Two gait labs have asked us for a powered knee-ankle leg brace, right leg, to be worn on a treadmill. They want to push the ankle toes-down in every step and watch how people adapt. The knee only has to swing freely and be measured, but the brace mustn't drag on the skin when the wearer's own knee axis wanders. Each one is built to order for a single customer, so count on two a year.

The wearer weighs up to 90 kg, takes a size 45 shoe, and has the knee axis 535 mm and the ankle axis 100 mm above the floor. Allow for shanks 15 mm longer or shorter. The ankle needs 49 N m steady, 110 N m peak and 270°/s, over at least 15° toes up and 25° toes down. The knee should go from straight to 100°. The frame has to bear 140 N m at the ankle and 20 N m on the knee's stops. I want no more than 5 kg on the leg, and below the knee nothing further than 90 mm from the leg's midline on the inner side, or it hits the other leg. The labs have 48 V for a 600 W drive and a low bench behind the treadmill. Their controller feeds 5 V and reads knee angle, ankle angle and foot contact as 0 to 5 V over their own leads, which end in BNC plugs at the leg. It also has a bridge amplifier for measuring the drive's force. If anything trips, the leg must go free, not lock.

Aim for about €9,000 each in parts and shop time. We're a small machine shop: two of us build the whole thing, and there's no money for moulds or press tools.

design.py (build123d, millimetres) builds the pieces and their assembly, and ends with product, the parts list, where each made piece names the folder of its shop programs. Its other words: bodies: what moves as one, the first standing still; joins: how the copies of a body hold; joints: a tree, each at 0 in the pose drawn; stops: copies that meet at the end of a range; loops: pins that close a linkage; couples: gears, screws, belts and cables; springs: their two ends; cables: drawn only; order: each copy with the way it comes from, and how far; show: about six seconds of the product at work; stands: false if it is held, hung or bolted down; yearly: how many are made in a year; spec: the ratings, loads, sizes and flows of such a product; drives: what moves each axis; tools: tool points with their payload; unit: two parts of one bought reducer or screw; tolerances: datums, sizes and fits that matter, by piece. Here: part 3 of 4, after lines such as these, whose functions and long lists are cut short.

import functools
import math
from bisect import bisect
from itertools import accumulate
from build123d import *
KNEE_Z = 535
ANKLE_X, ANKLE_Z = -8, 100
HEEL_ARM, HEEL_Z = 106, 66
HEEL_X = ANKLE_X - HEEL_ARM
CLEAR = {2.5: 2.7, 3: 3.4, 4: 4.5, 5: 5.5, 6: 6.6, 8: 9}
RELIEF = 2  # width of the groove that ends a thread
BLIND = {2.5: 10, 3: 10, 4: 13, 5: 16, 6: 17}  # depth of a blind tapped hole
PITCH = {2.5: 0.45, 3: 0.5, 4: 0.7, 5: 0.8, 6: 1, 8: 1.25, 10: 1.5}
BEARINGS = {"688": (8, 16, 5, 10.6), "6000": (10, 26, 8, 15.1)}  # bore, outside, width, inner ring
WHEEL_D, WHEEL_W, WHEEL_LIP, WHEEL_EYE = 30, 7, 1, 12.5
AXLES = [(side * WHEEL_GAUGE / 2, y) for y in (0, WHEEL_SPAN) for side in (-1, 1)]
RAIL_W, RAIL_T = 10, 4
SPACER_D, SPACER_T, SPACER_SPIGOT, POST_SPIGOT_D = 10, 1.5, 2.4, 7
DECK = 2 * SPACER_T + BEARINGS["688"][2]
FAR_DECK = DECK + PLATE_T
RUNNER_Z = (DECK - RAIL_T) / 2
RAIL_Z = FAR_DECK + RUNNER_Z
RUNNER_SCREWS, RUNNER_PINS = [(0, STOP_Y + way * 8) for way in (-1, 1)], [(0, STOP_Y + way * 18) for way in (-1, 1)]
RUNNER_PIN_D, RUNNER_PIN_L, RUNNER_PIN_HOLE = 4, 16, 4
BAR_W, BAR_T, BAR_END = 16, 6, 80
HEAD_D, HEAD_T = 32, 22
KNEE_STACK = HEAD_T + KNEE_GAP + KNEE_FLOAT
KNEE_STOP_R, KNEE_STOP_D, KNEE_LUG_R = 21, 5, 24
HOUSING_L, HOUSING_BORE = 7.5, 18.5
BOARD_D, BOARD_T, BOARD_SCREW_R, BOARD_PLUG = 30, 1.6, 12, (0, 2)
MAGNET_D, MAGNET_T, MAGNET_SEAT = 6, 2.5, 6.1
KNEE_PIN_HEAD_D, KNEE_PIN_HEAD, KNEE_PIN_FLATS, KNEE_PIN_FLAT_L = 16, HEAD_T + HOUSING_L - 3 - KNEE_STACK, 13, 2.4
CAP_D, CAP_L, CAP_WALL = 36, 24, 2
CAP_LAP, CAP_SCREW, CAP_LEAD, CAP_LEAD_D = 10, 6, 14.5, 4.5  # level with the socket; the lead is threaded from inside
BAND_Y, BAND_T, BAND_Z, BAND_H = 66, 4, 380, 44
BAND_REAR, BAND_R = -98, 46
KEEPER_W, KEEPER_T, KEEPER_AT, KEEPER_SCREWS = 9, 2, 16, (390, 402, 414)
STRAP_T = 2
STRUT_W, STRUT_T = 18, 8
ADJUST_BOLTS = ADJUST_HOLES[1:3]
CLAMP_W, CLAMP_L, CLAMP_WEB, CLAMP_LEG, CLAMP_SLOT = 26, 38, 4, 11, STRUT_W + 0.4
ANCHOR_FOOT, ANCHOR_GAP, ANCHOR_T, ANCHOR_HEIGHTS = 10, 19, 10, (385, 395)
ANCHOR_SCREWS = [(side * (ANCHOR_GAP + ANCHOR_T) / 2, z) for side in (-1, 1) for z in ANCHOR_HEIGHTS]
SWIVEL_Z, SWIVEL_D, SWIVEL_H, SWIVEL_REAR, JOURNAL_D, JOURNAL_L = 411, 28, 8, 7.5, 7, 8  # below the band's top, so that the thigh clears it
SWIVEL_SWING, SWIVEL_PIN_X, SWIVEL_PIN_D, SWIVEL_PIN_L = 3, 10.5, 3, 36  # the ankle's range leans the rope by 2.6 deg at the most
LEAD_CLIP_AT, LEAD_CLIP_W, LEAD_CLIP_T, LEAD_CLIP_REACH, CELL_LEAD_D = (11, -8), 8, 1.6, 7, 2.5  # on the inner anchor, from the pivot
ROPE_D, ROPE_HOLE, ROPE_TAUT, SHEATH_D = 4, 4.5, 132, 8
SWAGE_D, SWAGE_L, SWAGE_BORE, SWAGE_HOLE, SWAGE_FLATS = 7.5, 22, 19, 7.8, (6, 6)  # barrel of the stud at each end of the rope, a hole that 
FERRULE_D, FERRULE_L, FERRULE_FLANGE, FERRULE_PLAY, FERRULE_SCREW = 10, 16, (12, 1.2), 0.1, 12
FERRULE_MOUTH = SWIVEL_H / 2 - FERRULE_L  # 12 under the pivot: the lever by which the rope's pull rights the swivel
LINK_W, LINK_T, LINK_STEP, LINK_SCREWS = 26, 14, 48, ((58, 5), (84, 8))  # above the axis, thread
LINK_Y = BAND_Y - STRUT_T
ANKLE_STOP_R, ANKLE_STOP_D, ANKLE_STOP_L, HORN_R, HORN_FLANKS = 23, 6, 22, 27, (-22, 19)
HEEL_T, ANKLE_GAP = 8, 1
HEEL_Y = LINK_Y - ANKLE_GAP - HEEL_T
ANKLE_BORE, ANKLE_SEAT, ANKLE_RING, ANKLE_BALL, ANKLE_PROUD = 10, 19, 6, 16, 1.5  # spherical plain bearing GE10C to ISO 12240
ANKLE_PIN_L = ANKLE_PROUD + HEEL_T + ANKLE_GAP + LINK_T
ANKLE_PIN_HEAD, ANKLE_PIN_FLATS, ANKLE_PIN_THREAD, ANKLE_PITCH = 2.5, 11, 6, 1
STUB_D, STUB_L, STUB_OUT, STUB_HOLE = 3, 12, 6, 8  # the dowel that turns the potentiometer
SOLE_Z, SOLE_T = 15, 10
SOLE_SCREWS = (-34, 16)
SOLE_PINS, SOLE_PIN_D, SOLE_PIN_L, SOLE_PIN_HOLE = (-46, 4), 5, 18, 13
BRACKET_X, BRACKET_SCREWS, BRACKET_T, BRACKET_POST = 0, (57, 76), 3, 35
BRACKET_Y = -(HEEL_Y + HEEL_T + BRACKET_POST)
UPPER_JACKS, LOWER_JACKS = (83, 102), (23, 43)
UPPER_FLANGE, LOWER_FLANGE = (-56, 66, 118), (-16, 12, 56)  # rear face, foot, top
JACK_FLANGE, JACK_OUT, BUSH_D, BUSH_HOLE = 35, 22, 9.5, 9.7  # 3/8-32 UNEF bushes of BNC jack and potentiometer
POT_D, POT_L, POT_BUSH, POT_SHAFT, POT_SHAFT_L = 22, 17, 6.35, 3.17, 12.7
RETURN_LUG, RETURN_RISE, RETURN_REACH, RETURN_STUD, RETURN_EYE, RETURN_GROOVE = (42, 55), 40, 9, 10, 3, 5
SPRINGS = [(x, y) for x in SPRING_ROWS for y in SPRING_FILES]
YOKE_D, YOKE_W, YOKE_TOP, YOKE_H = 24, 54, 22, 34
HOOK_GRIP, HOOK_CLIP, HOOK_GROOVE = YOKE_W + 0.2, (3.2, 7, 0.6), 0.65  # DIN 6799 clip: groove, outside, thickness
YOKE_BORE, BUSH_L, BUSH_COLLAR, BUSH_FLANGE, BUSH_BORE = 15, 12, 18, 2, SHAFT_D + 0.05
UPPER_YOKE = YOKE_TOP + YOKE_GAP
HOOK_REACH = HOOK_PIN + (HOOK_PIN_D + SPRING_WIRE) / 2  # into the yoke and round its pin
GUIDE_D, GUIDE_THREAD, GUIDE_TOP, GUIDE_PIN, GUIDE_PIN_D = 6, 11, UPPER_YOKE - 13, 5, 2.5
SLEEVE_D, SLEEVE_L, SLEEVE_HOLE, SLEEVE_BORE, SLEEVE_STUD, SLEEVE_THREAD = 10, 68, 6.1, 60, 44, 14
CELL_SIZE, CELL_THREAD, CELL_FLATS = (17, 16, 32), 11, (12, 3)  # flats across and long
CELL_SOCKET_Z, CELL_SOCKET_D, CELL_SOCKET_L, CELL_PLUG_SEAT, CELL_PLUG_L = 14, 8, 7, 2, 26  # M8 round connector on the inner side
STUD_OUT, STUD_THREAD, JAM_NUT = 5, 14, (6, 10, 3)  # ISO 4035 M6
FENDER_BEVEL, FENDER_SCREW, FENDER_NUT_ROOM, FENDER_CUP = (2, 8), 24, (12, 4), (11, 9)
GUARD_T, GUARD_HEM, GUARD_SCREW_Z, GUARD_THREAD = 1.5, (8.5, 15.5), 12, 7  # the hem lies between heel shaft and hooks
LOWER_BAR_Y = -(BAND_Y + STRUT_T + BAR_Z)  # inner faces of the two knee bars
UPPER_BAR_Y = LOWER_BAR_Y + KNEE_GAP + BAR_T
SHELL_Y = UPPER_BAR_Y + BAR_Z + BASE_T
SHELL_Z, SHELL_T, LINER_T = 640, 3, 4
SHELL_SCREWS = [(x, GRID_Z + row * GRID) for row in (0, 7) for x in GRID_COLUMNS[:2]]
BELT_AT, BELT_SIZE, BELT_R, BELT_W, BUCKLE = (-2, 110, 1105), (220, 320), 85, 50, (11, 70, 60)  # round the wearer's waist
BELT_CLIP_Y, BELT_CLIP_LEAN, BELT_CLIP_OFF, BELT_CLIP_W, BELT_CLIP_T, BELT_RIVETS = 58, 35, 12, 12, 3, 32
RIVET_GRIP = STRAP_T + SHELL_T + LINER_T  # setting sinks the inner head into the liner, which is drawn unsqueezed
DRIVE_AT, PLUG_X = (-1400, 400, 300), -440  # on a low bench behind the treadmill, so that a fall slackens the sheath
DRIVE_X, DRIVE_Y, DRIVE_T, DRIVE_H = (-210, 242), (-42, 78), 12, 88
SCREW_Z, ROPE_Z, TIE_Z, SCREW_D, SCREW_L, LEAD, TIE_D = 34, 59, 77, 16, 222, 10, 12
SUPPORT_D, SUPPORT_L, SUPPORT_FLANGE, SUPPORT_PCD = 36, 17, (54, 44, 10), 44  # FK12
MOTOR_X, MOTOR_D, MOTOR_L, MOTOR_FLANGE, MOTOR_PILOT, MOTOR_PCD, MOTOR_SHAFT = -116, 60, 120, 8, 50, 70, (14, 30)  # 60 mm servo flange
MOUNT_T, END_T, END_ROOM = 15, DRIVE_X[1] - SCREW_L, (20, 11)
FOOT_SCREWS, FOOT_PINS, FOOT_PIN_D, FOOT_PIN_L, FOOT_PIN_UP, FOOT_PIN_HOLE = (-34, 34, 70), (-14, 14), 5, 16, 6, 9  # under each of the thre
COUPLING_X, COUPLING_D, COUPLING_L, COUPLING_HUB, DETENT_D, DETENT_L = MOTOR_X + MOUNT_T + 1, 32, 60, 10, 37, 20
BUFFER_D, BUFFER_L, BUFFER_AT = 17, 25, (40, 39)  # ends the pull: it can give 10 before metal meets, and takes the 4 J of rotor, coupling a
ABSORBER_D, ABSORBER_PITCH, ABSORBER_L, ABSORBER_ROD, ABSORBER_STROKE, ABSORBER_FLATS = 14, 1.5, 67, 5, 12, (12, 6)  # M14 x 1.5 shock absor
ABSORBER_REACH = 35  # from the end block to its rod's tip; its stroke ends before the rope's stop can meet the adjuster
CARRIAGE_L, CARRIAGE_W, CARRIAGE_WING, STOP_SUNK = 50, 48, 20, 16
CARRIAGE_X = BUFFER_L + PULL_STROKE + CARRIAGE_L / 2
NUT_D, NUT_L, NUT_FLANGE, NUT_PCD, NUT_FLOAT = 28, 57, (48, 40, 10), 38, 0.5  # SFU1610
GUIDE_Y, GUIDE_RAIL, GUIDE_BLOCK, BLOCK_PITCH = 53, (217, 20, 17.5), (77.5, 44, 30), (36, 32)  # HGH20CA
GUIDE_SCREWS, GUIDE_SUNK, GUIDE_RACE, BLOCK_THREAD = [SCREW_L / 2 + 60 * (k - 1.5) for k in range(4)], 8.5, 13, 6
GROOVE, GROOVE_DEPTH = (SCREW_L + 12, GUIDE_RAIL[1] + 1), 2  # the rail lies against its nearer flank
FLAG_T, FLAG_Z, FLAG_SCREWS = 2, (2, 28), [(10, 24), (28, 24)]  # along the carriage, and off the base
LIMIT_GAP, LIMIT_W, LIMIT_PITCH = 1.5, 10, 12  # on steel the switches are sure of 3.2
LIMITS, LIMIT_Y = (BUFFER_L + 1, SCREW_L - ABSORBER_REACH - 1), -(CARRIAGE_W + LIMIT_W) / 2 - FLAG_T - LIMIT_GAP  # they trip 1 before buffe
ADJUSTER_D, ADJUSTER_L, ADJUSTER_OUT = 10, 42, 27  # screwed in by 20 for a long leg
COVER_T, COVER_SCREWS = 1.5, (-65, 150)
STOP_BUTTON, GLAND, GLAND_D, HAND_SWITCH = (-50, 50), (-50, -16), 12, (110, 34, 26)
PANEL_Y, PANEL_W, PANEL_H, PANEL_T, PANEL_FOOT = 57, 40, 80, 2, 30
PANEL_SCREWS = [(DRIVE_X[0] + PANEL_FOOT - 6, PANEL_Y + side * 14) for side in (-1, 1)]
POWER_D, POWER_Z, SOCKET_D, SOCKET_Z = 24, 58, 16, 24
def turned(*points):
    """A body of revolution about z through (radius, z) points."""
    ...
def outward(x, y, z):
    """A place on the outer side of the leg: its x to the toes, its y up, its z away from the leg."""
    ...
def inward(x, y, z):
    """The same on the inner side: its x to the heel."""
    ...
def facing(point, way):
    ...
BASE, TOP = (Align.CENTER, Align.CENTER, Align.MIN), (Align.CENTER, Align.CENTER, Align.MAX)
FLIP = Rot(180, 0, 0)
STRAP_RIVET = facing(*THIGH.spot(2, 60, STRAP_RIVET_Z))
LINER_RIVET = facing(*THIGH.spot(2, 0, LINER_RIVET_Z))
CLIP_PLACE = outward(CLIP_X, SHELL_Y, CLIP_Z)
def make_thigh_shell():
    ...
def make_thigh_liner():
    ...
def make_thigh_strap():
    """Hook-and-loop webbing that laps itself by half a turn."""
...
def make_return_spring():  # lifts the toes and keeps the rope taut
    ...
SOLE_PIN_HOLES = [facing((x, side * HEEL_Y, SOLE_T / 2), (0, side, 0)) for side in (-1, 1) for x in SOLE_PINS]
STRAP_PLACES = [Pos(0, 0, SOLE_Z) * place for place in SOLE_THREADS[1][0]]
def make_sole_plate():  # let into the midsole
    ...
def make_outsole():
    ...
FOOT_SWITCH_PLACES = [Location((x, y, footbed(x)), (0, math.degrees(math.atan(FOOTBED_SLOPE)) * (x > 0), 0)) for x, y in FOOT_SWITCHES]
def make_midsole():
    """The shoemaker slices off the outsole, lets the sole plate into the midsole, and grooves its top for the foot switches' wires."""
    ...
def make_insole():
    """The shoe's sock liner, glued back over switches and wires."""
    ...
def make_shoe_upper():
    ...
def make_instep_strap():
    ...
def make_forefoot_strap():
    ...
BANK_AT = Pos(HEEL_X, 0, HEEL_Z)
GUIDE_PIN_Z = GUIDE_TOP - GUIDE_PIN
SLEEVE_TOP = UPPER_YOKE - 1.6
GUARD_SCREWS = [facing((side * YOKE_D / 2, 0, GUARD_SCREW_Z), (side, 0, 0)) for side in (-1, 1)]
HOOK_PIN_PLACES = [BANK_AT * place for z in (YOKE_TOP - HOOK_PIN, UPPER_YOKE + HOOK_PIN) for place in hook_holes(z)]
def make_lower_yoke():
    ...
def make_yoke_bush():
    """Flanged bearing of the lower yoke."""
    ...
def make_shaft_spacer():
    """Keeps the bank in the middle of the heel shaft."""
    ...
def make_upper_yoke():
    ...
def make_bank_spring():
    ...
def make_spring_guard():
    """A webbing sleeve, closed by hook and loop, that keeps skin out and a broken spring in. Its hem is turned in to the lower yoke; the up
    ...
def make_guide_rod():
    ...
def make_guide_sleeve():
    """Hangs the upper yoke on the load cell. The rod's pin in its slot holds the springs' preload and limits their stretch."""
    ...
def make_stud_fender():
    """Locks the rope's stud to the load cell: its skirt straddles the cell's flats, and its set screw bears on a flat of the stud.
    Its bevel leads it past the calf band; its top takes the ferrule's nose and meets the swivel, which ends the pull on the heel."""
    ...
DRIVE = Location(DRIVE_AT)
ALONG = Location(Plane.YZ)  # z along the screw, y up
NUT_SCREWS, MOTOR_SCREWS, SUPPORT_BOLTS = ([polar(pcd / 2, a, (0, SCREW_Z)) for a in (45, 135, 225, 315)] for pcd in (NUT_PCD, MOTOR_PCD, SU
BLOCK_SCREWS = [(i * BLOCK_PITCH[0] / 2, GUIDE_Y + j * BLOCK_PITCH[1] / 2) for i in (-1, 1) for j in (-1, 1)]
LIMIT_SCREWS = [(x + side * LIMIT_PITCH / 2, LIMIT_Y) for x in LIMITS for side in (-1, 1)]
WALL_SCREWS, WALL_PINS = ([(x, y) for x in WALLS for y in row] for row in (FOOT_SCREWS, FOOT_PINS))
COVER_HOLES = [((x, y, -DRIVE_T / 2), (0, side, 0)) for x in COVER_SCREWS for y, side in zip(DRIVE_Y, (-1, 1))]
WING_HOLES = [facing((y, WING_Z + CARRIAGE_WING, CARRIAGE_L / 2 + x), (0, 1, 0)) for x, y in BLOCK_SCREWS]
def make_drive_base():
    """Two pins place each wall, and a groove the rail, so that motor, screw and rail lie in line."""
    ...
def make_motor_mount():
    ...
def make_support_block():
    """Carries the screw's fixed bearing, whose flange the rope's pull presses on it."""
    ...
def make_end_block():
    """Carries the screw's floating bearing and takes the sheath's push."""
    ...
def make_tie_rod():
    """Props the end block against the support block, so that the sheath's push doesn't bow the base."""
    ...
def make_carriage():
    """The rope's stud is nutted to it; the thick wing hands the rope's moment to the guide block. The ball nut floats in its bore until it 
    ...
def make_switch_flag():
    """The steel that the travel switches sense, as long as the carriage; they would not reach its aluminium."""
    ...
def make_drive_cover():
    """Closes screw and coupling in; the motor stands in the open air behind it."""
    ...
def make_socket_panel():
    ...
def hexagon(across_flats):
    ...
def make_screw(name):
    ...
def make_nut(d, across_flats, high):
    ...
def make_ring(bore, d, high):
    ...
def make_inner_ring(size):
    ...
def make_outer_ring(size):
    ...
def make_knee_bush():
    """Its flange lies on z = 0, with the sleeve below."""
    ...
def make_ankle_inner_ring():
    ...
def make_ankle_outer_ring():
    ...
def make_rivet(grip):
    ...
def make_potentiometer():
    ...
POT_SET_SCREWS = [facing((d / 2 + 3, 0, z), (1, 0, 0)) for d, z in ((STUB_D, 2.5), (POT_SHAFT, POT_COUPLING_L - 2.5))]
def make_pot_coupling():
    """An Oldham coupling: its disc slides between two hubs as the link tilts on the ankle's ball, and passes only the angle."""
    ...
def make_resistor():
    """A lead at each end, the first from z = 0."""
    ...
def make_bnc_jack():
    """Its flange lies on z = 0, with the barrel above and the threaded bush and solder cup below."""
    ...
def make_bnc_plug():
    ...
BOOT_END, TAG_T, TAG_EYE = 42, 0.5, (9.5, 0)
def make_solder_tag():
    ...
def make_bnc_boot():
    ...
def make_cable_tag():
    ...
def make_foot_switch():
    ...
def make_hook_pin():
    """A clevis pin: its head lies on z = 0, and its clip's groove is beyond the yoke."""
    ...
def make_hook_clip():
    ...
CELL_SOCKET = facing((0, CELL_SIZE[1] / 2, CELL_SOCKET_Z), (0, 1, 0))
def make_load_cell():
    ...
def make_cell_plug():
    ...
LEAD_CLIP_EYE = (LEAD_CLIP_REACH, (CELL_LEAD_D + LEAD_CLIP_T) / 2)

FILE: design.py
def make_lead_clip():
    with BuildPart() as clip:
        with BuildSketch(Plane.XZ):
            with Locations((-LEAD_CLIP_W / 2, 0)):
                Rectangle(LEAD_CLIP_REACH + LEAD_CLIP_W / 2, LEAD_CLIP_T, align=Align.MIN)
            with Locations(LEAD_CLIP_EYE):
                Circle(LEAD_CLIP_EYE[1])
                Circle(CELL_LEAD_D / 2, mode=Mode.SUBTRACT)
        extrude(amount=LEAD_CLIP_W / 2, both=True)
        Hole(CLEAR[3] / 2)
    return clip.part


def swaged_stud(length):
    """An M6 stud under a barrel that is swaged on the rope, and has spanner flats."""
    r, (across, long) = SWAGE_D / 2, SWAGE_FLATS
    with BuildPart() as stud:
        add(turned((0, -length), (3, -length), (3, 0), (r, 0), (r, SWAGE_L - 1), (r - 1, SWAGE_L), (0, SWAGE_L)))
        with Locations((0, 0, SWAGE_L)):
            Hole(ROPE_D / 2, SWAGE_BORE)
            with GridLocations(across + 4, 0, 2, 1):
                Box(4, SWAGE_D, long, align=TOP, mode=Mode.SUBTRACT)
    return stud.part


STOP_THREAD = CARRIAGE_L - STOP_SUNK + 11


def make_rope_stud():
    return swaged_stud(STUD_THREAD)


def make_rope_stop():
    return swaged_stud(STOP_THREAD)


def make_ferrule():
    """Crimped on the sheath's steel spiral. Its flange takes the push, and the set screw only keeps it from lifting out; the rope leaves it by a bell mouth."""
    r, hole, cup, flange, under = FERRULE_D / 2, ROPE_HOLE / 2, SHEATH_D / 2 + 0.05, FERRULE_FLANGE[0] / 2, FERRULE_L - FERRULE_FLANGE[1]
    with BuildPart() as ferrule:
        with BuildSketch(Plane.XZ):
            with BuildLine():
                Polyline((hole, 4), (hole, 5), (cup, 5), (cup, FERRULE_L), (flange, FERRULE_L), (flange, under), (r, under), (r, 0.4), (r - 0.4, 0), (hole + 1.2, 0))
                TangentArc((hole, 4), (hole + 1.2, 0), tangent=(0, -1))
            make_face()
        revolve(axis=Axis.Z)
    return ferrule.part


def make_sheath_adjuster():
    head = hexagon(13)
    with BuildPart() as adjuster:
        Cylinder(ADJUSTER_D / 2, ADJUSTER_L, align=TOP)
        extrude(head, 14)
        with Locations((0, 0, 14)):
            CounterBoreHole(ROPE_HOLE / 2, SHEATH_D / 2 + 0.1, 12)
    return adjuster.part


MOTOR_OUTLET = (MOTOR_D / 2 + 6, 0, -28)


def make_motor():
    """Face on z = 0, with the encoder at its tail and the leads' outlet on one side."""
    r, pilot = MOTOR_D / 2, MOTOR_PILOT / 2 - 0.02
    with BuildPart() as motor:
        add(turned((0, -MOTOR_L), (r - 3, -MOTOR_L), (r - 3, 22 - MOTOR_L), (r, 22 - MOTOR_L), (r, -MOTOR_FLANGE), (pilot, -MOTOR_FLANGE), (pilot, 3), (0, 3)))
        with BuildSketch():
            RectangleRounded(MOTOR_D, MOTOR_D, 4)
        extrude(amount=-MOTOR_FLANGE)
        with Locations(MOTOR_OUTLET):
            Box(10, 26, 20, align=(Align.MAX, Align.CENTER, Align.CENTER))
        add(armature(0.05), mode=Mode.SUBTRACT)
        with Locations(*[(x, y - SCREW_Z) for x, y in MOTOR_SCREWS]):
            Hole(CLEAR[5] / 2)
    return motor.part


def armature(gap=0):
    """Shaft and magnets, or the room that they turn in."""
    shaft, tail = MOTOR_SHAFT[0] / 2, 8 - MOTOR_L
    steps = [(shaft, tail), (shaft, tail + 26), (15, tail + 26), (15, -16), (shaft, -16), (shaft, MOTOR_SHAFT[1])]
    points = [(r + gap, z + math.copysign(gap, z + MOTOR_L / 2)) for r, z in steps]
    return turned((0, points[0][1]), *points, (0, points[-1][1]))


def make_motor_rotor():
    return armature()


COUPLING_CLAMPS = (COUPLING_HUB / 2, COUPLING_L - COUPLING_HUB / 2)
COUPLING_SCREWS = [Pos(11, 0, z) * Rot(-90, 0, 0) * Pos(0, 0, 4) for z in COUPLING_CLAMPS]


def make_coupling():
    """A slit collar at each end. Between them lie a bellows, and sprung balls in detents that let go at the torque set by a ring nut, and stay out until they are reset by hand."""
    r, ring, far = COUPLING_D / 2, DETENT_D / 2, COUPLING_L - COUPLING_HUB
    detent = far - DETENT_L
    folds = [point for z in range(COUPLING_HUB + 2, detent - 2, 4) for point in ((r - 4, z), (r - 1, z + 2))]
    housing = [(r - 4, detent - 2), (r - 4, detent), (r, detent), (r, detent + 6), (ring, detent + 6), (ring, detent + 9), (r - 2, detent + 9), (r - 2, far - 7),
               (r + 1, far - 7), (r + 1, far - 1), (r - 4, far - 1)]
    with BuildPart() as coupling:
        add(turned((0, 0), (r, 0), (r, COUPLING_HUB), (r - 4, COUPLING_HUB), *folds, *housing, (r - 4, far), (r, far), (r, COUPLING_L), (0, COUPLING_L)))
        with Locations(FLIP):
            CounterBoreHole(5, MOTOR_SHAFT[0] / 2, detent)
        with Locations(*[(0, 0, z) for z in COUPLING_CLAMPS]):
            Box(COUPLING_D, 1, COUPLING_HUB, align=(Align.MIN, Align.CENTER, Align.CENTER), mode=Mode.SUBTRACT)
        with Locations(*COUPLING_SCREWS):
            Cylinder(3.7, 14, align=BASE, mode=Mode.SUBTRACT)
            Cylinder(CLEAR[4] / 2, 4, align=TOP, mode=Mode.SUBTRACT)
            Cylinder(2, 20, align=TOP, mode=Mode.SUBTRACT)
    return coupling.part


def make_ball_screw():
    """Ends machined for an FK12 support and a 6000 bearing."""
    end = SCREW_L + BEARINGS["6000"][2] + 1
    with BuildPart() as screw:
        add(turned((0, -54), (5, -54), (5, -39), (6, -39), (6, 0), (SCREW_D / 2, 0), (SCREW_D / 2, SCREW_L - 1), (7, SCREW_L), (5, SCREW_L), (5, end), (0, end)))
    return screw.part


def make_ball_nut():
    across, flats, thick = NUT_FLANGE
    with BuildPart() as nut:
        with BuildSketch():
            Circle(across / 2)
            Rectangle(across, flats, mode=Mode.INTERSECT)
        extrude(amount=thick)
        Cylinder(NUT_D / 2, NUT_L - thick, align=TOP)
        Hole(SCREW_D / 2 + 0.03)
        with Locations(*[(x, y - SCREW_Z) for x, y in NUT_SCREWS]):
            Hole(CLEAR[5] / 2)
    return nut.part


def make_screw_support():
    """Its flange lies under z = 0, and its pilot above."""
    across, flats, thick = SUPPORT_FLANGE
    with BuildPart() as support:
        with BuildSketch():
            Circle(across / 2)
            Rectangle(flats, flats, mode=Mode.INTERSECT)
        extrude(amount=-thick)
        Cylinder(SUPPORT_D / 2 - 0.01, SUPPORT_L, align=BASE)
        Hole(8.05)
        with Locations(*[facing((x, y - SCREW_Z, -thick), (0, 0, -1)) for x, y in SUPPORT_BOLTS]):
            CounterBoreHole(CLEAR[4] / 2, 4, 4)
    return support.part


def make_support_rings():
    """Inner rings, collars and locknut of the support."""
    front, rear = SUPPORT_L - END_T + 0.1, -END_T - SUPPORT_FLANGE[2] - 0.1
    with BuildPart() as rings:
        add(turned((6, 0), (9.5, 0), (9.5, front), (8, front), (8, rear), (9.5, rear), (9.5, rear - 8), (6, rear - 8)))
    return rings.part


def make_guide_rail():
    length, width, high = GUIDE_RAIL
    with BuildPart() as rail:
        with Locations((SCREW_L / 2, 0)):
            Box(length, width, high, align=BASE)
        with Locations(*[(0, side * width / 2, GUIDE_RACE) for side in (-1, 1)]):
            Box(3 * length, 4, 4, mode=Mode.SUBTRACT)
        with Locations(*[(x, 0, high) for x in GUIDE_SCREWS]):
            CounterBoreHole(3, 4.75, GUIDE_SUNK)
    return rail.part


def make_guide_block():
    length, width, high = GUIDE_BLOCK
    with BuildPart() as block:
        with Locations((0, 0, high)):
            Box(length, width, high - 4.6, align=TOP)
        Box(length, GUIDE_RAIL[1] + 0.1, GUIDE_RAIL[2] + 0.1, align=BASE, mode=Mode.SUBTRACT)
        with Locations(*[(0, side * (GUIDE_RAIL[1] / 2 + 0.05), GUIDE_RACE) for side in (-1, 1)]):
            Box(length, 4, 3.9)
        with Locations(*[(x, y - GUIDE_Y, high) for x, y in BLOCK_SCREWS]):
            Hole(2.5, BLOCK_THREAD)
    return block.part


def make_buffer():
    with BuildPart() as buffer:
        add(turned((0, -10), (2, -10), (2, 0), (BUFFER_D / 2, 0), (BUFFER_D / 2, BUFFER_L - 2), (BUFFER_D / 2 - 2, BUFFER_L), (0, BUFFER_L)))
    return buffer.part


def make_shock_absorber():
    """Catches the carriage when a release lets springs and rope throw it back. Its rod's tip is on z = 0, and its threaded body has flats at the tail."""
    across, high = ABSORBER_FLATS
    with BuildPart() as absorber:
        Cylinder(ABSORBER_ROD / 2, ABSORBER_STROKE, align=BASE)
        with Locations((0, 0, ABSORBER_STROKE + ABSORBER_L)):
            Cylinder(ABSORBER_D / 2, ABSORBER_L, align=TOP)
            with GridLocations(across + ABSORBER_D, 0, 2, 1):
                Box(ABSORBER_D, ABSORBER_D, high, align=TOP, mode=Mode.SUBTRACT)
    return absorber.part


def make_travel_switch():
    with BuildPart() as switch:
        Box(LIMIT_PITCH + 8, LIMIT_W, 14, align=BASE)
        with GridLocations(LIMIT_PITCH, 0, 2, 1):
            Hole(CLEAR[3] / 2)
    return switch.part


def make_stop_button():
    with BuildPart() as button:
        add(turned((0, -26), (7.5, -26), (7.5, -9), (SOCKET_D / 2, -9), (SOCKET_D / 2, 0), (11, 0), (11, 4), (6, 4), (6, 11), (15, 11), (15, 16), (10, 20), (0, 21)))
    return button.part


def make_socket(d):
    r = d / 2
    with BuildPart() as socket:
        add(turned((0, -14), (r - 2, -14), (r - 2, -9), (r, -9), (r, 0), (r + 2, 0), (r + 2, 2), (r, 2), (r, 9), (r - 1.5, 9), (r - 1.5, 2), (0, 2)))
        with Locations((0, r - 1.5, 2)):
            Box(2, 2, 7, align=BASE)  # key
    return socket.part

def make_gland():
    flats = hexagon(15)
    with BuildPart() as gland:
        add(turned((0, -8), (GLAND_D / 2, -8), (GLAND_D / 2, 5.5), (8.4, 5.5), (8.4, 17), (6, 22), (0, 22)))
        extrude(flats, 3.5)
        Hole(2.5)
    return gland.part


def make_hand_switch():
    """A grip with a trigger: the drive runs only while the wearer holds it half pressed."""
    with BuildPart() as grip:
        Box(*HAND_SWITCH, align=BASE)
        fillet(grip.edges(), 8)
        with BuildSketch(Plane.XY.offset(HAND_SWITCH[2])):
            with Locations((15, 0)):
                SlotOverall(50, 14)
        extrude(amount=5)
    return grip.part


def make_tether_plug():
    with BuildPart() as plug:
        add(turned((0, 0), (7, 0), (11, 14), (11, 36), (13, 36), (13, 52), (10, 52), (10, 42), (0, 42)))
    return plug.part


# ================================================================ places
KNEE_AT = outward(0, LOWER_BAR_Y, KNEE_Z)
HOUSING_AT = KNEE_AT * Pos(0, 0, HEAD_T)
CAP_AT = HOUSING_AT * Pos(0, 0, HOUSING_L - CAP_LAP)
SLIDES = (THIGH_SLIDE_AT, CALF_SLIDE_AT)
AXLE_PLACES = [slide * Pos(x, y, FAR_DECK if y else 0) for slide in SLIDES for x, y in AXLES]
SIDES = (outward(ANKLE_X, 0, 0), inward(ANKLE_X, 0, 0))  # y is the height, z the distance from the leg's middle
JACK_PLACES = [Location(Plane((rear, BRACKET_Y - shift - JACK_OUT, z), x_dir=(0, 1, 0), z_dir=(-1, 0, 0)))
               for (rear, _, _), shift, heights in ((UPPER_FLANGE, 0, UPPER_JACKS), (LOWER_FLANGE, BRACKET_T, LOWER_JACKS)) for z in heights]
POT_AT = outward(ANKLE_X, BRACKET_Y - BRACKET_T, ANKLE_Z)
POT_COUPLING_AT = outward(ANKLE_X, -LINK_Y - LINK_T - 1, ANKLE_Z)
RESISTOR_PLACES = [JACK_PLACES[2] * Pos(0, side * 1.3, -15) * FLIP for side in (-1, 1)]
CELL_AT = BANK_AT * Pos(0, 0, UPPER_YOKE + YOKE_H)
CELL_TOP, CELL_PLUG_AT = CELL_AT * Pos(0, 0, CELL_SIZE[2]), CELL_AT * CELL_SOCKET * Pos(0, 0, CELL_PLUG_SEAT)
STUD_AT = CELL_TOP * Pos(0, 0, STUD_OUT)
LEAD_CLIP_PLACE = inward(HEEL_X + LEAD_CLIP_AT[0], ANCHOR_GAP / 2 + ANCHOR_T, SWIVEL_Z + LEAD_CLIP_AT[1])
SCREW_AT = DRIVE * ALONG * Pos(0, SCREW_Z)
CARRIAGE_AT = DRIVE * ALONG * Pos(0, 0, CARRIAGE_X - CARRIAGE_L / 2)
FLAG_AT = DRIVE * outward(CARRIAGE_X - CARRIAGE_L / 2, -CARRIAGE_W / 2, 0)
ROPE_STOP_AT = CARRIAGE_AT * Pos(0, ROPE_Z, CARRIAGE_L - STOP_SUNK)
ADJUSTER_AT = DRIVE * ALONG * Pos(0, ROPE_Z, DRIVE_X[1] + ADJUSTER_OUT)
GUIDE_AT = DRIVE * Pos(0, GUIDE_Y, -GROOVE_DEPTH)
BUTTON_AT, GLAND_AT, HAND_SWITCH_AT = (DRIVE * Pos(*spot, DRIVE_H + COVER_T) for spot in (STOP_BUTTON, GLAND, (150, 50)))
POWER_AT, SIGNAL_AT = (DRIVE * facing((DRIVE_X[0], PANEL_Y, z), (-1, 0, 0)) for z in (POWER_Z, SOCKET_Z))
PLUG_AT = facing((PLUG_X, -90, 13), (0, 1, 0))

SCREWS = {"Shell screw": "ISO7380 M4x10", "Near axle": "ISO7045 M5x16", "Far axle": "ISO7045 M5x25", "Runner screw": "ISO7380 M3x18",
          "Rail screw": "ISO7045 M4x10", "Board screw": "ISO4762 M2.5x16", "Cap screw": "ISO7380 M3x8", "Band screw": "ISO7380 M6x12",
          "Keeper screw": "ISO7380 M3x8", "Anchor screw": "ISO4762 M4x18", "Clamp bolt": "ISO4017 M6x20", "Clamp screw": "ISO7380 M6x20",
          "Strut screw": "ISO7380 M6x16", "Link bolt": "ISO7380 M8x14", "Link screw": "ISO7380 M5x14", "Pot set screw": "ISO4026 M3x3",
          "Sole screw": "ISO7380 M5x20", "Shaft screw": "ISO7380 M6x16", "Bracket screw": "ISO4762 M5x50", "Strap screw": "ISO7380 M4x10",
          "Ferrule screw": f"ISO4026 M3x{FERRULE_SCREW}", "Fender screw": "ISO4026 M3x5", "Tie screw": "ISO4762 M6x30",
          "Support bolt": "ISO4762 M4x16", "Mount screw": "ISO10642 M6x25", "End block screw": "ISO10642 M6x25", "Motor screw": "ISO4762 M5x20",
          "Nut screw": "ISO4762 M5x20", "Guide screw": "ISO4762 M5x16", "Carriage screw": "ISO4762 M5x25", "Switch screw": "ISO4762 M3x20",
          "Coupling screw": "ISO4762 M4x14", "Panel screw": "ISO7380 M4x10", "Cover screw": "ISO7380 M3x8", "Flag screw": "ISO7380 M3x8", "Lead clip screw": "ISO7380 M3x8",
          "Guard screw": "ISO7380 M3x8"}

if __name__ == "__main__":
    screw = lambda name: make_screw(SCREWS[name])
    wheel, spacer, wheel_post, stop_block = make_wheel(), make_wheel_spacer(), make_wheel_post(), make_stop_block()
    slide_plate, rail, runner = make_slide_plate(), make_rail(), make_runner()
    strut, link, ankle_pin, ankle_spacer = make_lower_strut(), make_ankle_link(), make_ankle_pin(), make_ankle_spacer()
    post, bush, spring = make_bracket_post(), make_yoke_bush(), make_bank_spring()
    jack, plug, boot, tag = make_bnc_jack(), make_bnc_plug(), make_bnc_boot(), make_cable_tag()
    switch, knee_bush, resistor = make_travel_switch(), make_knee_bush(), make_resistor()
    washer_4, washer_5, washer_6 = make_ring(4.3, 9, 0.8), make_ring(5.3, 10, 1), make_ring(6.4, 12, 1.6)
    bush_nut, panel_nut, solder_tag = make_nut(BUSH_D, 12.7, 2.4), make_nut(SOCKET_D, 19, 3), make_solder_tag()
    assembly = Compound(children=[
        Location() * make_thigh_shell(),  # Thigh shell-1
        Location() * make_thigh_liner(),  # Thigh liner-1
        Location() * make_thigh_strap(),  # Thigh strap-1
        CLIP_PLACE * make_cable_clip(),  # Cable clip-1
        *[place * Pos(0, 0, STRAP_T) * make_rivet(RIVET_GRIP) for place in (CLIP_PLACE, STRAP_RIVET)],  # Cuff rivet
        LINER_RIVET * make_rivet(SHELL_T + LINER_T),  # Liner rivet-1
        Location() * make_conduit(),  # Conduit-1
        Pos(BELT_AT) * make_waist_belt(),  # Waist belt-1
        BELT_CLIP_AT * make_belt_clip(),  # Belt clip-1
        *[place * make_rivet(BELT_CLIP_T + STRAP_T) for place in BELT_RIVET_PLACES],  # Belt rivet
        THIGH_SLIDE_AT * make_slide_base(),  # Slide base-1
        *[inward(x, SHELL_Y + SHELL_T, z) * washer_4 for x, z in SHELL_SCREWS],  # Shell washer
        *[inward(x, SHELL_Y + SHELL_T + 0.8, z) * screw("Shell screw") for x, z in SHELL_SCREWS],  # Shell screw
        *[slide * Pos(0, 0, DECK) * slide_plate for slide in SLIDES],  # Slide plate
        *[place * Pos(0, 0, (DECK - WHEEL_W) / 2) * wheel for place in AXLE_PLACES],  # Wheel
        *[place * Pos(0, 0, SPACER_T) * make_outer_ring("688") for place in AXLE_PLACES],  # Wheel outer ring
        *[place * Pos(0, 0, SPACER_T) * make_inner_ring("688") for place in AXLE_PLACES],  # Wheel inner ring
        *[place * end * spacer for end in (Pos(), Pos(0, 0, DECK) * FLIP) for place in AXLE_PLACES],  # Wheel spacer
        *[slide * Pos(x, y) * wheel_post for slide in SLIDES for x, y in AXLES[2:]],  # Wheel post
        *[slide * Pos(x, y, FAR_DECK) * screw("Near axle") for slide in SLIDES for x, y in AXLES[:2]],  # Near axle
        *[slide * Pos(x, y, FAR_DECK + DECK) * screw("Far axle") for slide in SLIDES for x, y in AXLES[2:]],  # Far axle
        *[slide * Pos(0, 0, RAIL_Z) * rail for slide in SLIDES],  # Rail
        *[slide * Pos(0, 0, RUNNER_Z) * runner for slide in SLIDES],  # Runner
        *[slide * Pos(0, 0, RUNNER_Z + RAIL_T) * stop_block for slide in SLIDES],  # Stop block
        *[slide * Pos(*spot, RUNNER_Z) * make_ring(0, RUNNER_PIN_D, RUNNER_PIN_L) for slide in SLIDES for spot in RUNNER_PINS],  # Runner pin
        *[slide * Pos(*spot, RUNNER_Z) * FLIP * screw("Runner screw") for slide in SLIDES for spot in RUNNER_SCREWS],  # Runner screw
        outward(0, UPPER_BAR_Y, KNEE_Z) * make_upper_knee_bar(),  # Upper knee bar-1
        KNEE_AT * make_lower_knee_bar(),  # Lower knee bar-1
        *[outward(x, UPPER_BAR_Y - BAR_T, KNEE_Z + y) * screw("Rail screw") for x, y in UPPER_BAR_SCREWS],  # Rail screw
        *[KNEE_AT * Pos(x, y, BAR_T) * screw("Rail screw") for x, y in LOWER_BAR_SCREWS],  # Rail screw
        *[KNEE_AT * end * knee_bush for end in (FLIP, Pos(0, 0, HEAD_T))],  # Knee bush
        KNEE_AT * Pos(0, 0, KNEE_STACK) * make_knee_pin(),  # Knee pin-1
        inward(0, UPPER_BAR_Y, KNEE_Z) * washer_6,  # Knee washer-1
        inward(0, UPPER_BAR_Y + 1.6, KNEE_Z) * make_nut(6, 10, 7),  # Knee nut-1
        KNEE_AT * Pos(0, -KNEE_STOP_R, -BAR_T) * make_ring(0, KNEE_STOP_D, 12),  # Knee stop pin-1
        KNEE_AT * Pos(0, 0, KNEE_STACK + KNEE_PIN_HEAD - MAGNET_T) * make_ring(0, MAGNET_D, MAGNET_T),  # Magnet-1
        HOUSING_AT * make_sensor_housing(),  # Sensor housing-1
        HOUSING_AT * Pos(0, 0, HOUSING_L) * make_angle_board(),  # Angle board-1
        *[HOUSING_AT * Pos(x, y, HOUSING_L + BOARD_T) * screw("Board screw") for x, y in BOARD_SCREWS],  # Board screw
        CAP_AT * make_knee_cap(),  # Knee cap-1
        CAP_AT * facing((0, -CAP_D / 2, CAP_SCREW), (0, -1, 0)) * screw("Cap screw"),  # Cap screw-1
        Location() * make_calf_band(),  # Calf band-1
        Location() * make_anchor_plate(),  # Anchor plate-1
        Location() * make_calf_pad(),  # Calf pad-1
        Location() * make_shin_pad(),  # Shin pad-1
        Location() * make_shin_strap(),  # Shin strap-1
        Location() * make_shin_tab(),  # Shin tab-1
        *[place * Pos(0, 0, STRAP_T) * make_strap_keeper() for place in KEEPER_PLACES[1::3]],  # Strap keeper
        *[place * Pos(0, 0, STRAP_T + KEEPER_T) * screw("Keeper screw") for place in KEEPER_PLACES],  # Keeper screw
        CALF_SLIDE_AT * make_calf_upright(),  # Calf upright-1
        SIDES[1] * Pos(0, 0, BAND_Y) * make_inner_upright(),  # Inner upright-1
        *[place * screw("Band screw") for place in BAND_SCREW_PLACES],  # Band screw
        *[outward(HEEL_X, y, SWIVEL_Z) * make_sheath_anchor() for y in (-ANCHOR_GAP / 2, ANCHOR_GAP / 2 + ANCHOR_T)],  # Sheath anchor
        outward(HEEL_X, 0, SWIVEL_Z) * make_sheath_swivel(),  # Sheath swivel-1
        outward(HEEL_X + SWIVEL_PIN_X, SWIVEL_PIN_L / 2, SWIVEL_Z) * make_ring(0, SWIVEL_PIN_D, SWIVEL_PIN_L),  # Swivel stop pin-1
        LEAD_CLIP_PLACE * make_lead_clip(),  # Lead clip-1
        LEAD_CLIP_PLACE * Pos(0, 0, LEAD_CLIP_T) * screw("Lead clip screw"),  # Lead clip screw-1
        *[facing((BAND_REAR - ANCHOR_FOOT, y, z), (-1, 0, 0)) * screw("Anchor screw") for y, z in ANCHOR_SCREWS],  # Anchor screw
        *[side * Pos(0, 0, LINK_Y) * strut for side in SIDES],  # Lower strut
        SIDES[0] * Pos(0, sum(ADJUST_BOLTS) / 2, BAND_Y + STRUT_T) * make_strut_clamp(),  # Strut clamp-1
        SIDES[0] * Pos(0, ADJUST_BOLTS[1], BAND_Y + STRUT_T + CLAMP_WEB) * washer_6,  # Clamp washer-1
        SIDES[0] * Pos(0, ADJUST_BOLTS[1], BAND_Y + STRUT_T + CLAMP_WEB + 1.6) * screw("Clamp bolt"),  # Clamp bolt-1
        SIDES[0] * Pos(0, ADJUST_BOLTS[0], BAND_Y + STRUT_T + CLAMP_WEB) * screw("Clamp screw"),  # Clamp screw-1
        *[SIDES[1] * Pos(0, z, BAND_Y + STRUT_T) * screw("Strut screw") for z in ADJUST_BOLTS],  # Strut screw
        *[side * Pos(0, ANKLE_Z, LINK_Y) * link for side in SIDES],  # Ankle link
        *[side * Pos(0, ANKLE_Z + LINK_SCREWS[1][0], LINK_Y + LINK_T) * screw("Link bolt") for side in SIDES],  # Link bolt
        *[side * Pos(0, ANKLE_Z + LINK_SCREWS[0][0], LINK_Y + LINK_T) * screw("Link screw") for side in SIDES],  # Link screw
        UPPER_POST_AT * make_upper_spring_post(),  # Upper spring post-1
        *[side * Pos(0, ANKLE_Z + ANKLE_STOP_R, LINK_Y + LINK_T - ANKLE_STOP_L) * make_ring(0, ANKLE_STOP_D, ANKLE_STOP_L) for side in SIDES],  # Ankle stop pin
        *[side * Pos(0, ANKLE_Z, HEEL_Y - ANKLE_PROUD) * ankle_pin for side in SIDES],  # Ankle pin
        *[side * Pos(0, ANKLE_Z, HEEL_Y + ANKLE_RING + ANKLE_PROUD) * ankle_spacer for side in SIDES],  # Ankle spacer
        *[side * Pos(0, ANKLE_Z, HEEL_Y + ANKLE_RING / 2) * make_ankle_inner_ring() for side in SIDES],  # Ankle inner ring
        *[side * Pos(0, ANKLE_Z, HEEL_Y + ANKLE_RING / 2) * make_ankle_outer_ring() for side in SIDES],  # Ankle outer ring
        SIDES[0] * Pos(0, ANKLE_Z, HEEL_Y) * make_outer_heel_plate(),  # Outer heel plate-1
        SIDES[1] * Pos(0, ANKLE_Z, HEEL_Y) * make_inner_heel_plate(),  # Inner heel plate-1
        inward(RETURN_LUG[0], HEEL_Y + HEEL_T, RETURN_LUG[1]) * make_lower_spring_post(),  # Lower spring post-1
        RETURN_AT * make_return_spring(),  # Return spring-1
        Pos(0, 0, SOLE_Z) * make_sole_plate(),  # Sole plate-1
        *[facing((x, side * (HEEL_Y + HEEL_T), SOLE_SCREW_Z), (0, side, 0)) * screw("Sole screw") for side in (-1, 1) for x in SOLE_SCREWS],  # Sole screw
        *[Pos(0, 0, SOLE_Z) * place * Pos(0, 0, HEEL_T - SOLE_PIN_L) * make_ring(0, SOLE_PIN_D, SOLE_PIN_L) for place in SOLE_PIN_HOLES],  # Sole pin
        Location() * make_outsole(),  # Outsole-1
        Location() * make_midsole(),  # Midsole-1
        Location() * make_shoe_upper(),  # Shoe upper-1
        *[place * make_foot_switch() for place in FOOT_SWITCH_PLACES],  # Foot switch
        Location() * make_insole(),  # Insole-1
        Location() * make_instep_strap(),  # Instep strap-1
        Location() * make_forefoot_strap(),  # Forefoot strap-1
        *[place * Pos(0, 0, STRAP_T) * washer_4 for place in STRAP_PLACES],  # Strap washer
        *[place * Pos(0, 0, STRAP_T + 0.8) * screw("Strap screw") for place in STRAP_PLACES],  # Strap screw
        *[outward(BRACKET_X, -HEEL_Y - HEEL_T, z) * post for z in BRACKET_SCREWS],  # Bracket post
        outward(0, BRACKET_Y, 0) * make_upper_jack_bracket(),  # Upper jack bracket-1
        outward(0, BRACKET_Y - BRACKET_T, 0) * make_lower_jack_bracket(),  # Lower jack bracket-1
        *[outward(BRACKET_X, BRACKET_Y - 2 * BRACKET_T, z) * washer_5 for z in BRACKET_SCREWS],  # Bracket washer
        *[outward(BRACKET_X, BRACKET_Y - 2 * BRACKET_T - 1, z) * screw("Bracket screw") for z in BRACKET_SCREWS],  # Bracket screw
        POT_AT * make_potentiometer(),  # Ankle pot-1
        POT_AT * Pos(0, 0, -POT_SHAFT_L) * make_ring(0, POT_SHAFT, POT_SHAFT_L + 3.9),  # Ankle pot shaft-1
        POT_AT * Pos(0, 0, -BRACKET_T) * FLIP * bush_nut,  # Pot nut-1
        SIDES[0] * Pos(0, ANKLE_Z, LINK_Y + LINK_T + STUB_OUT - STUB_L) * make_ring(0, STUB_D, STUB_L),  # Pot dowel-1
        POT_COUPLING_AT * make_pot_coupling(),  # Pot coupling-1
        *[POT_COUPLING_AT * place * screw("Pot set screw") for place in POT_SET_SCREWS],  # Pot set screw
        *[place * jack for place in JACK_PLACES],  # BNC jack
        *[place * plug for place in JACK_PLACES],  # BNC plug
        *[place * boot for place in JACK_PLACES],  # BNC boot
        *[place * Pos(0, 0, -BRACKET_T - TAG_T) * solder_tag for place in JACK_PLACES],  # Solder tag
        *[place * Pos(0, 0, -BRACKET_T - TAG_T) * FLIP * bush_nut for place in JACK_PLACES],  # Jack nut
        *[place * Pos(0, 0, BOOT_END + 1) * Rot(0, 0, turn) * tag for place, turn in zip(JACK_PLACES, (10, 70, 0, 170))],  # Cable tag
        RESISTOR_PLACES[0] * resistor,  # Heel resistor-1
        RESISTOR_PLACES[1] * resistor,  # Ball resistor-1
        BANK_AT * Rot(90, 0, 0) * make_heel_shaft(),  # Heel shaft-1
        *[facing((HEEL_X, side * (HEEL_Y + HEEL_T), HEEL_Z), (0, side, 0)) * screw("Shaft screw") for side in (-1, 1)],  # Shaft screw
        BANK_AT * make_lower_yoke(),  # Lower yoke-1
        BANK_AT * make_spring_guard(),  # Spring guard-1
        *[BANK_AT * place * Pos(0, 0, 2 * GUARD_T) * screw("Guard screw") for place in GUARD_SCREWS],  # Guard screw
        *[facing((HEEL_X, side * YOKE_W / 2, HEEL_Z), (0, side, 0)) * bush for side in (-1, 1)],  # Yoke bush
        *[facing((HEEL_X, side * HEEL_Y, HEEL_Z), (0, -side, 0)) * make_shaft_spacer() for side in (-1, 1)],  # Shaft spacer
        *[place * make_hook_pin() for place in HOOK_PIN_PLACES],  # Hook pin
        *[place * Pos(0, 0, -HOOK_GRIP - HOOK_CLIP[2]) * Rot(0, 0, 180 * k) * make_hook_clip() for k, place in enumerate(HOOK_PIN_PLACES)],  # Hook clip
        *[BANK_AT * Pos(x, y, YOKE_TOP - HOOK_REACH) * spring for x, y in SPRINGS],  # Bank spring
        BANK_AT * make_guide_rod(),  # Guide rod-1
        BANK_AT * facing((-SLEEVE_D / 2, 0, GUIDE_PIN_Z), (1, 0, 0)) * make_ring(0, GUIDE_PIN_D, SLEEVE_D),  # Guide pin-1
        BANK_AT * Pos(0, 0, SLEEVE_TOP) * make_guide_sleeve(),  # Guide sleeve-1
        BANK_AT * Pos(0, 0, SLEEVE_TOP) * washer_6,  # Yoke washer-1
        BANK_AT * Pos(0, 0, UPPER_YOKE) * make_upper_yoke(),  # Upper yoke-1
        CELL_AT * make_load_cell(),  # Load cell-1
        CELL_PLUG_AT * make_cell_plug(),  # Cell plug-1
        CELL_TOP * make_nut(*JAM_NUT),  # Jam nut-1
        STUD_AT * make_rope_stud(),  # Rope stud-1
        STUD_AT * Pos(0, 0, SWAGE_L - SWAGE_BORE) * make_ring(0, ROPE_D, ROPE_TAUT),  # Taut rope-1
        CELL_TOP * make_stud_fender(),  # Stud fender-1
        CELL_TOP * facing((-SWAGE_FLATS[0] / 2 - 5, 0, FENDER_SCREW), (-1, 0, 0)) * screw("Fender screw"),  # Fender screw-1
        ROPE_STOP_AT * make_rope_stop(),  # Rope stop-1
        CARRIAGE_AT * Pos(0, ROPE_Z) * FLIP * washer_6,  # Rope washer-1
        CARRIAGE_AT * Pos(0, ROPE_Z, -1.6) * FLIP * make_nut(6, 10, 7),  # Rope nut-1
        DRIVE * make_drive_base(),  # Drive base-1
        *[DRIVE * Pos(x, y, FOOT_PIN_UP - FOOT_PIN_L) * make_ring(0, FOOT_PIN_D, FOOT_PIN_L) for x, y in WALL_PINS],  # Wall pin
        DRIVE * ALONG * Pos(0, 0, -END_T) * make_support_block(),  # Support block-1
        SCREW_AT * Pos(0, 0, -END_T) * make_screw_support(),  # Screw support-1
        SCREW_AT * make_support_rings(),  # Support rings-1
        *[DRIVE * ALONG * Pos(x, y, 4 - END_T - SUPPORT_FLANGE[2]) * FLIP * screw("Support bolt") for x, y in SUPPORT_BOLTS],  # Support bolt
        SCREW_AT * make_ball_screw(),  # Ball screw-1
        CARRIAGE_AT * Pos(0, SCREW_Z, CARRIAGE_L) * make_ball_nut(),  # Ball nut-1
        CARRIAGE_AT * make_carriage(),  # Carriage-1
        FLAG_AT * make_switch_flag(),  # Switch flag-1
        *[FLAG_AT * Pos(x, z, FLAG_T) * screw("Flag screw") for x, z in FLAG_SCREWS],  # Flag screw
        *[CARRIAGE_AT * Pos(x, y, CARRIAGE_L + NUT_FLANGE[2]) * screw("Nut screw") for x, y in NUT_SCREWS],  # Nut screw
        GUIDE_AT * make_guide_rail(),  # Guide rail-1
        GUIDE_AT * Pos(CARRIAGE_X, 0) * make_guide_block(),  # Guide block-1
        *[GUIDE_AT * Pos(x, 0, GUIDE_RAIL[2] - GUIDE_SUNK) * screw("Guide screw") for x in GUIDE_SCREWS],  # Guide screw
        *[CARRIAGE_AT * place * screw("Carriage screw") for place in WING_HOLES],  # Carriage screw
        DRIVE * ALONG * Pos(0, 0, SCREW_L) * make_end_block(),  # End block-1
        SCREW_AT * Pos(0, 0, SCREW_L) * make_outer_ring("6000"),  # End outer ring-1
        SCREW_AT * Pos(0, 0, SCREW_L) * make_inner_ring("6000"),  # End inner ring-1
        *[DRIVE * Pos(x, y, -DRIVE_T) * FLIP * screw("End block screw") for x, y in WALL_SCREWS[3:]],  # End block screw
        DRIVE * ALONG * Pos(0, TIE_Z) * make_tie_rod(),  # Tie rod-1
        *[DRIVE * facing((x, 0, TIE_Z), (x, 0, 0)) * screw("Tie screw") for x in (-END_T, DRIVE_X[1])],  # Tie screw
        DRIVE * facing((0, *BUFFER_AT), (1, 0, 0)) * make_buffer(),  # Buffer-1
        DRIVE * ALONG * Pos(*BUFFER_AT, SCREW_L - ABSORBER_REACH) * make_shock_absorber(),  # Shock absorber-1

        DRIVE * ALONG * Pos(*BUFFER_AT, DRIVE_X[1]) * make_nut(ABSORBER_D, 21, 7),  # Absorber nut-1
        ADJUSTER_AT * make_sheath_adjuster(),  # Sheath adjuster-1
        DRIVE * ALONG * Pos(0, ROPE_Z, DRIVE_X[1]) * make_nut(ADJUSTER_D, 16, 5),  # Adjuster nut-1
        DRIVE * ALONG * Pos(0, 0, MOTOR_X) * make_motor_mount(),  # Motor mount-1
        *[DRIVE * Pos(x, y, -DRIVE_T) * FLIP * screw("Mount screw") for x, y in WALL_SCREWS[:3]],  # Mount screw
        SCREW_AT * Pos(0, 0, MOTOR_X) * make_motor(),  # Motor stator-1
        SCREW_AT * Pos(0, 0, MOTOR_X) * make_motor_rotor(),  # Motor rotor-1
        *[DRIVE * ALONG * Pos(x, y, MOTOR_X - MOTOR_FLANGE) * FLIP * screw("Motor screw") for x, y in MOTOR_SCREWS],  # Motor screw
        SCREW_AT * Pos(0, 0, COUPLING_X) * make_coupling(),  # Coupling-1
        *[SCREW_AT * Pos(0, 0, COUPLING_X) * place * screw("Coupling screw") for place in COUPLING_SCREWS],  # Coupling screw
        *[DRIVE * Pos(x, LIMIT_Y) * switch for x in LIMITS],  # Travel switch
        *[DRIVE * Pos(x, y, 14) * screw("Switch screw") for x, y in LIMIT_SCREWS],  # Switch screw
        DRIVE * make_socket_panel(),  # Socket panel-1
        *[DRIVE * Pos(x, y, PANEL_T) * screw("Panel screw") for x, y in PANEL_SCREWS],  # Panel screw
        POWER_AT * make_socket(POWER_D),  # Power socket-1
        POWER_AT * Pos(0, 0, -PANEL_T) * FLIP * make_nut(POWER_D, 27, 3),  # Power nut-1
        SIGNAL_AT * make_socket(SOCKET_D),  # Signal socket-1
        SIGNAL_AT * Pos(0, 0, -PANEL_T) * FLIP * panel_nut,  # Panel nut-1
        DRIVE * make_drive_cover(),  # Drive cover-1
        BUTTON_AT * make_stop_button(),  # Stop button-1
        BUTTON_AT * Pos(0, 0, -COVER_T) * FLIP * panel_nut,  # Panel nut-2
        GLAND_AT * make_gland(),  # Gland-1
        GLAND_AT * Pos(0, 0, -COVER_T) * FLIP * make_nut(GLAND_D, 17, 4),  # Gland nut-1
        HAND_SWITCH_AT * make_hand_switch(),  # Hand switch-1
        *[DRIVE * facing(*hole) * Pos(0, 0, COVER_T) * screw("Cover screw") for hole in COVER_HOLES],  # Cover screw
        SWIVEL_AT * Pos(0, 0, FERRULE_MOUTH) * make_ferrule(),  # Sheath ferrule-1
        inward(HEEL_X, FERRULE_D / 2 + FERRULE_SCREW, SWIVEL_Z) * screw("Ferrule screw"),  # Ferrule screw-1
        PLUG_AT * make_tether_plug(),  # Tether plug-1
    ])


# ================================================================ product
def copies(name, *numbers):
    """copies("Wheel", 1, 4) names Wheel-1 to Wheel-4."""
    return [f"{name}-{k}" for k in range(numbers[0], numbers[-1] + 1)]


def one(*names):
    return [f"{name}-1" for name in names]


def at(place, *point):
    return [round(v, 2) for v in (place * Pos(*point)).position]


def way(place, *vector):
    return [round(b - a, 3) for a, b in zip(place.position, (place * Pos(*vector)).position)]


def made(name, material, finish, **more):
    return name, {"folder": name.lower().replace(" ", "_"), "material": material, "finish": finish, **more}


def bought(name, what, finish=None, grams=None, **more):
    return name, {"bought": what, **({"finish": finish} if finish else {}), **({"grams": grams} if grams else {}), **more}


def thread(male, d, start, end, pitch=None):
    point = lambda p: [0, 0, p] if isinstance(p, (int, float)) else list(p)
    return {"male": male, "d": d, "pitch": pitch or PITCH[d], "from": point(start), "to": point(end)}


def through(d, x, y, thickness):
    return thread(False, d, (x, y, 0), (x, y, thickness))


AL6061, AL7075, AL5052, SS304, SS303, POM = "aluminium 6061-T6", "aluminium 7075-T6", "aluminium 5052-H32", "stainless steel 304", "stainless steel 303", "acetal (POM)"
TOUGH_STEEL, SS420, DOWEL = "alloy steel 42CrMo4", "stainless steel 420", {"finish": "steel", "material": "bearing steel 100Cr6"}
ALUMINIUM, STAINLESS, WHITE, BLACK, WEBBING = "aluminium", "stainless steel", "#f1f1ec plastic", "black plastic", "#1b1c20 fabric"
SHOE, BNC = "running shoe, size 45, right", "BNC bulkhead jack with its bayonet plug and boot, 50 ohm"
POT, MOTOR = "precision potentiometer 10k, 22 mm, conductive plastic", "brushless servo motor 48 V 600 W, 60 mm flange, 1.9 N m at 3000 rpm, with encoder and thermistor"
BALL_SCREW, FK12, HGH20 = "ball screw SFU1610 with nut, 10.8 kN", "FK12 fixed-end support with angular contact bearings and locknut", "HGH20CA profile rail with block"
GE10 = "spherical plain bearing GE10C, 10 x 19 x 9, PTFE lined, 21 kN static"
ROPE = "galvanised wire rope 4 mm, 7 x 19, 12.5 kN, with a swaged M6 stud"
BLACK_SCREWS = ("Link bolt", "Link screw", "Bracket screw", "Strap screw")

PIECES = dict([
    made("Thigh shell", "PP", "#dcdae2 plastic"), made("Thigh liner", "foam", "#1f3f9e foam"), made("Thigh strap", "fabric", "#1a2030 fabric"),  # every "fabric" piece is nylon webbing
    made("Cable clip", "PA12", WHITE), made("Slide base", AL6061, ALUMINIUM), made("Slide plate", SS304, STAINLESS), made("Wheel", POM, WHITE),
    made("Wheel spacer", SS303, STAINLESS), made("Wheel post", SS303, STAINLESS), made("Stop block", SS303, STAINLESS),
    made("Rail", TOUGH_STEEL, "nickel"), made("Runner", TOUGH_STEEL, "nickel"),
    made("Upper knee bar", AL7075, ALUMINIUM), made("Lower knee bar", AL7075, ALUMINIUM),
    made("Knee pin", SS303, STAINLESS), made("Sensor housing", AL6061, ALUMINIUM), made("Angle board", "FR4", "green plastic"), made("Knee cap", POM, WHITE),
    made("Calf band", AL7075, ALUMINIUM), made("Anchor plate", AL7075, ALUMINIUM), made("Calf pad", "foam", "#f1f1ec foam"), made("Shin pad", "foam", "#f1f1ec foam"),
    made("Shin strap", "fabric", "#e2e2e0 fabric"), made("Shin tab", "fabric", "#e2e2e0 fabric"), made("Strap keeper", AL6061, "#46454b paint"),
    made("Calf upright", AL7075, ALUMINIUM), made("Inner upright", AL7075, ALUMINIUM), made("Lower strut", AL7075, ALUMINIUM),
    made("Strut clamp", AL6061, ALUMINIUM), made("Sheath anchor", AL7075, ALUMINIUM), made("Sheath swivel", SS420, STAINLESS),
    made("Ankle link", AL7075, ALUMINIUM, threads=[thread(False, ANKLE_BORE, LINK_T, LINK_T - ANKLE_PIN_THREAD, ANKLE_PITCH),
                                                   thread(False, 5, at(RETURN_POST_HOLE, 0, 0, 0), at(RETURN_POST_HOLE, 0, 0, 2 - BLIND[5]))]),
    made("Ankle pin", SS420, STAINLESS, threads=[thread(True, ANKLE_BORE, ANKLE_PIN_L, ANKLE_PIN_L - ANKLE_PIN_THREAD, ANKLE_PITCH)]), made("Ankle spacer", SS303, STAINLESS),
    made("Outer heel plate", AL7075, ALUMINIUM), made("Inner heel plate", AL7075, ALUMINIUM, threads=[through(5, ANKLE_X - RETURN_LUG[0], RETURN_LUG[1] - ANKLE_Z, HEEL_T)]), made("Sole plate", AL7075, ALUMINIUM),
    made("Upper spring post", SS303, STAINLESS, threads=[thread(True, 5, -RELIEF, -RETURN_STUD)]),
    made("Lower spring post", SS303, STAINLESS, threads=[thread(True, 5, -RELIEF, -HEEL_T)]), made("Return spring", "spring steel", "steel"),
    made("Instep strap", "fabric", WEBBING), made("Forefoot strap", "fabric", WEBBING), made("Bracket post", AL6061, ALUMINIUM),
    made("Upper jack bracket", AL5052, ALUMINIUM), made("Lower jack bracket", AL5052, ALUMINIUM),
    made("Heel shaft", SS420, STAINLESS), made("Shaft spacer", AL6061, ALUMINIUM),
    made("Lower yoke", AL6061, ALUMINIUM, threads=[thread(False, 5, YOKE_TOP, YOKE_BORE / 2)]), made("Yoke bush", "phosphor bronze", "bronze"), made("Upper yoke", "PA12", "#e4dccb plastic"),
    made("Spring guard", "fabric", WEBBING), made("Bank spring", "spring steel", "steel"), made("Guide rod", SS303, STAINLESS, threads=[thread(True, 5, YOKE_TOP - GUIDE_THREAD, YOKE_TOP - RELIEF)]),
    made("Guide sleeve", AL7075, ALUMINIUM, threads=[thread(True, 6, SLEEVE_STUD, SLEEVE_STUD - SLEEVE_THREAD)]),
    *[made(name, AL6061, ALUMINIUM) for name in ("Stud fender", "Drive base", "Motor mount", "Support block", "Tie rod", "Carriage")],
    made("End block", AL6061, ALUMINIUM, threads=[through(ADJUSTER_D, 0, ROPE_Z, END_T), thread(False, ABSORBER_D, (*BUFFER_AT, 0), (*BUFFER_AT, END_T), ABSORBER_PITCH)]),
    made("Drive cover", AL5052, ALUMINIUM), made("Socket panel", AL5052, ALUMINIUM), made("Switch flag", "mild steel S235", "zinc steel"),
    *[bought(name, what, "blackened steel" if name in BLACK_SCREWS else STAINLESS) for name, what in SCREWS.items()],
    bought("Cuff rivet", f"RIVET 4x{RIVET_GRIP}", ALUMINIUM), bought("Liner rivet", f"RIVET 4x{SHELL_T + LINER_T}", "blackened steel"),
    bought("Belt rivet", f"RIVET 4x{BELT_CLIP_T + STRAP_T}", ALUMINIUM), bought("Waist belt", "webbing belt 50 mm with a side-release buckle", WEBBING, 100, material="fabric"),
    bought("Belt clip", "latching clip for NW12 conduit", BLACK, 4, material="PA6"), bought("Lead clip", "P-clip for a 2.5 mm lead", BLACK, 0.3, material="PA6"),
    *[bought(f"{joint} {ring} ring", f"BEARING {size}") for joint, size in (("Wheel", 688), ("End", 6000)) for ring in ("inner", "outer")],
    *[bought(f"Ankle {ring} ring", GE10, "steel", grams, material="steel") for ring, grams in (("inner", 7), ("outer", 5))],
    bought("Knee bush", "flanged plain bearing ISO 3547, 10 x 12 x 9, PTFE-lined bronze", "bronze", 3.5, material="phosphor bronze"),
    *[bought(f"{use} washer", "ISO7089 M6") for use in ("Knee", "Clamp", "Yoke", "Rope")], bought("Bracket washer", "ISO7089 M5"),
    bought("Shell washer", "ISO7089 M4"), bought("Strap washer", "ISO7089 M4", "blackened steel"),
    bought("Knee nut", "ISO7040 M6"), bought("Rope nut", "ISO7040 M6"), bought("Adjuster nut", f"ISO4035 M{ADJUSTER_D}"), bought("Jam nut", "ISO4035 M6"),
    *[bought(name, f"ISO2338 {d}x{length}") for name, d, length in (("Runner pin", RUNNER_PIN_D, RUNNER_PIN_L), ("Sole pin", SOLE_PIN_D, SOLE_PIN_L),
                                                                    ("Pot dowel", STUB_D, STUB_L), ("Wall pin", FOOT_PIN_D, FOOT_PIN_L),
                                                                    ("Swivel stop pin", SWIVEL_PIN_D, SWIVEL_PIN_L))],
    bought("Knee stop pin", "hardened dowel pin ISO 8734, 5 x 12", grams=1.8, **DOWEL), bought("Ankle stop pin", "hardened dowel pin ISO 8734, 6 x 22", grams=4.9, **DOWEL),
    bought("Hook pin", "clevis pin 4 x 57 with a groove for a DIN 6799 clip", STAINLESS, 6, material=SS303), bought("Hook clip", "DIN6799 3.2"), bought("Guide pin", "ISO2338 2.5x10"),
    bought("Magnet", "MAGNET 6x2.5"),  # magnetised across its diameter, and glued in so that the straight knee reads 1 V
    bought("Conduit", "slit corrugated conduit NW12", BLACK, 34, material="PA6"),
    bought("Shoe upper", SHOE, "#17171a fabric", 130, material="fabric"), bought("Midsole", SHOE, "#efece6 foam", 75, material="foam"),  # drawn with the recess that a shoemaker cuts
    bought("Insole", "EVA sock liner 3 mm, size 45", "#2a2a2c foam", 12, material="foam"), bought("Outsole", "EVA outsole, size 45", "#c9b078 rubber", 95, material="rubber"),
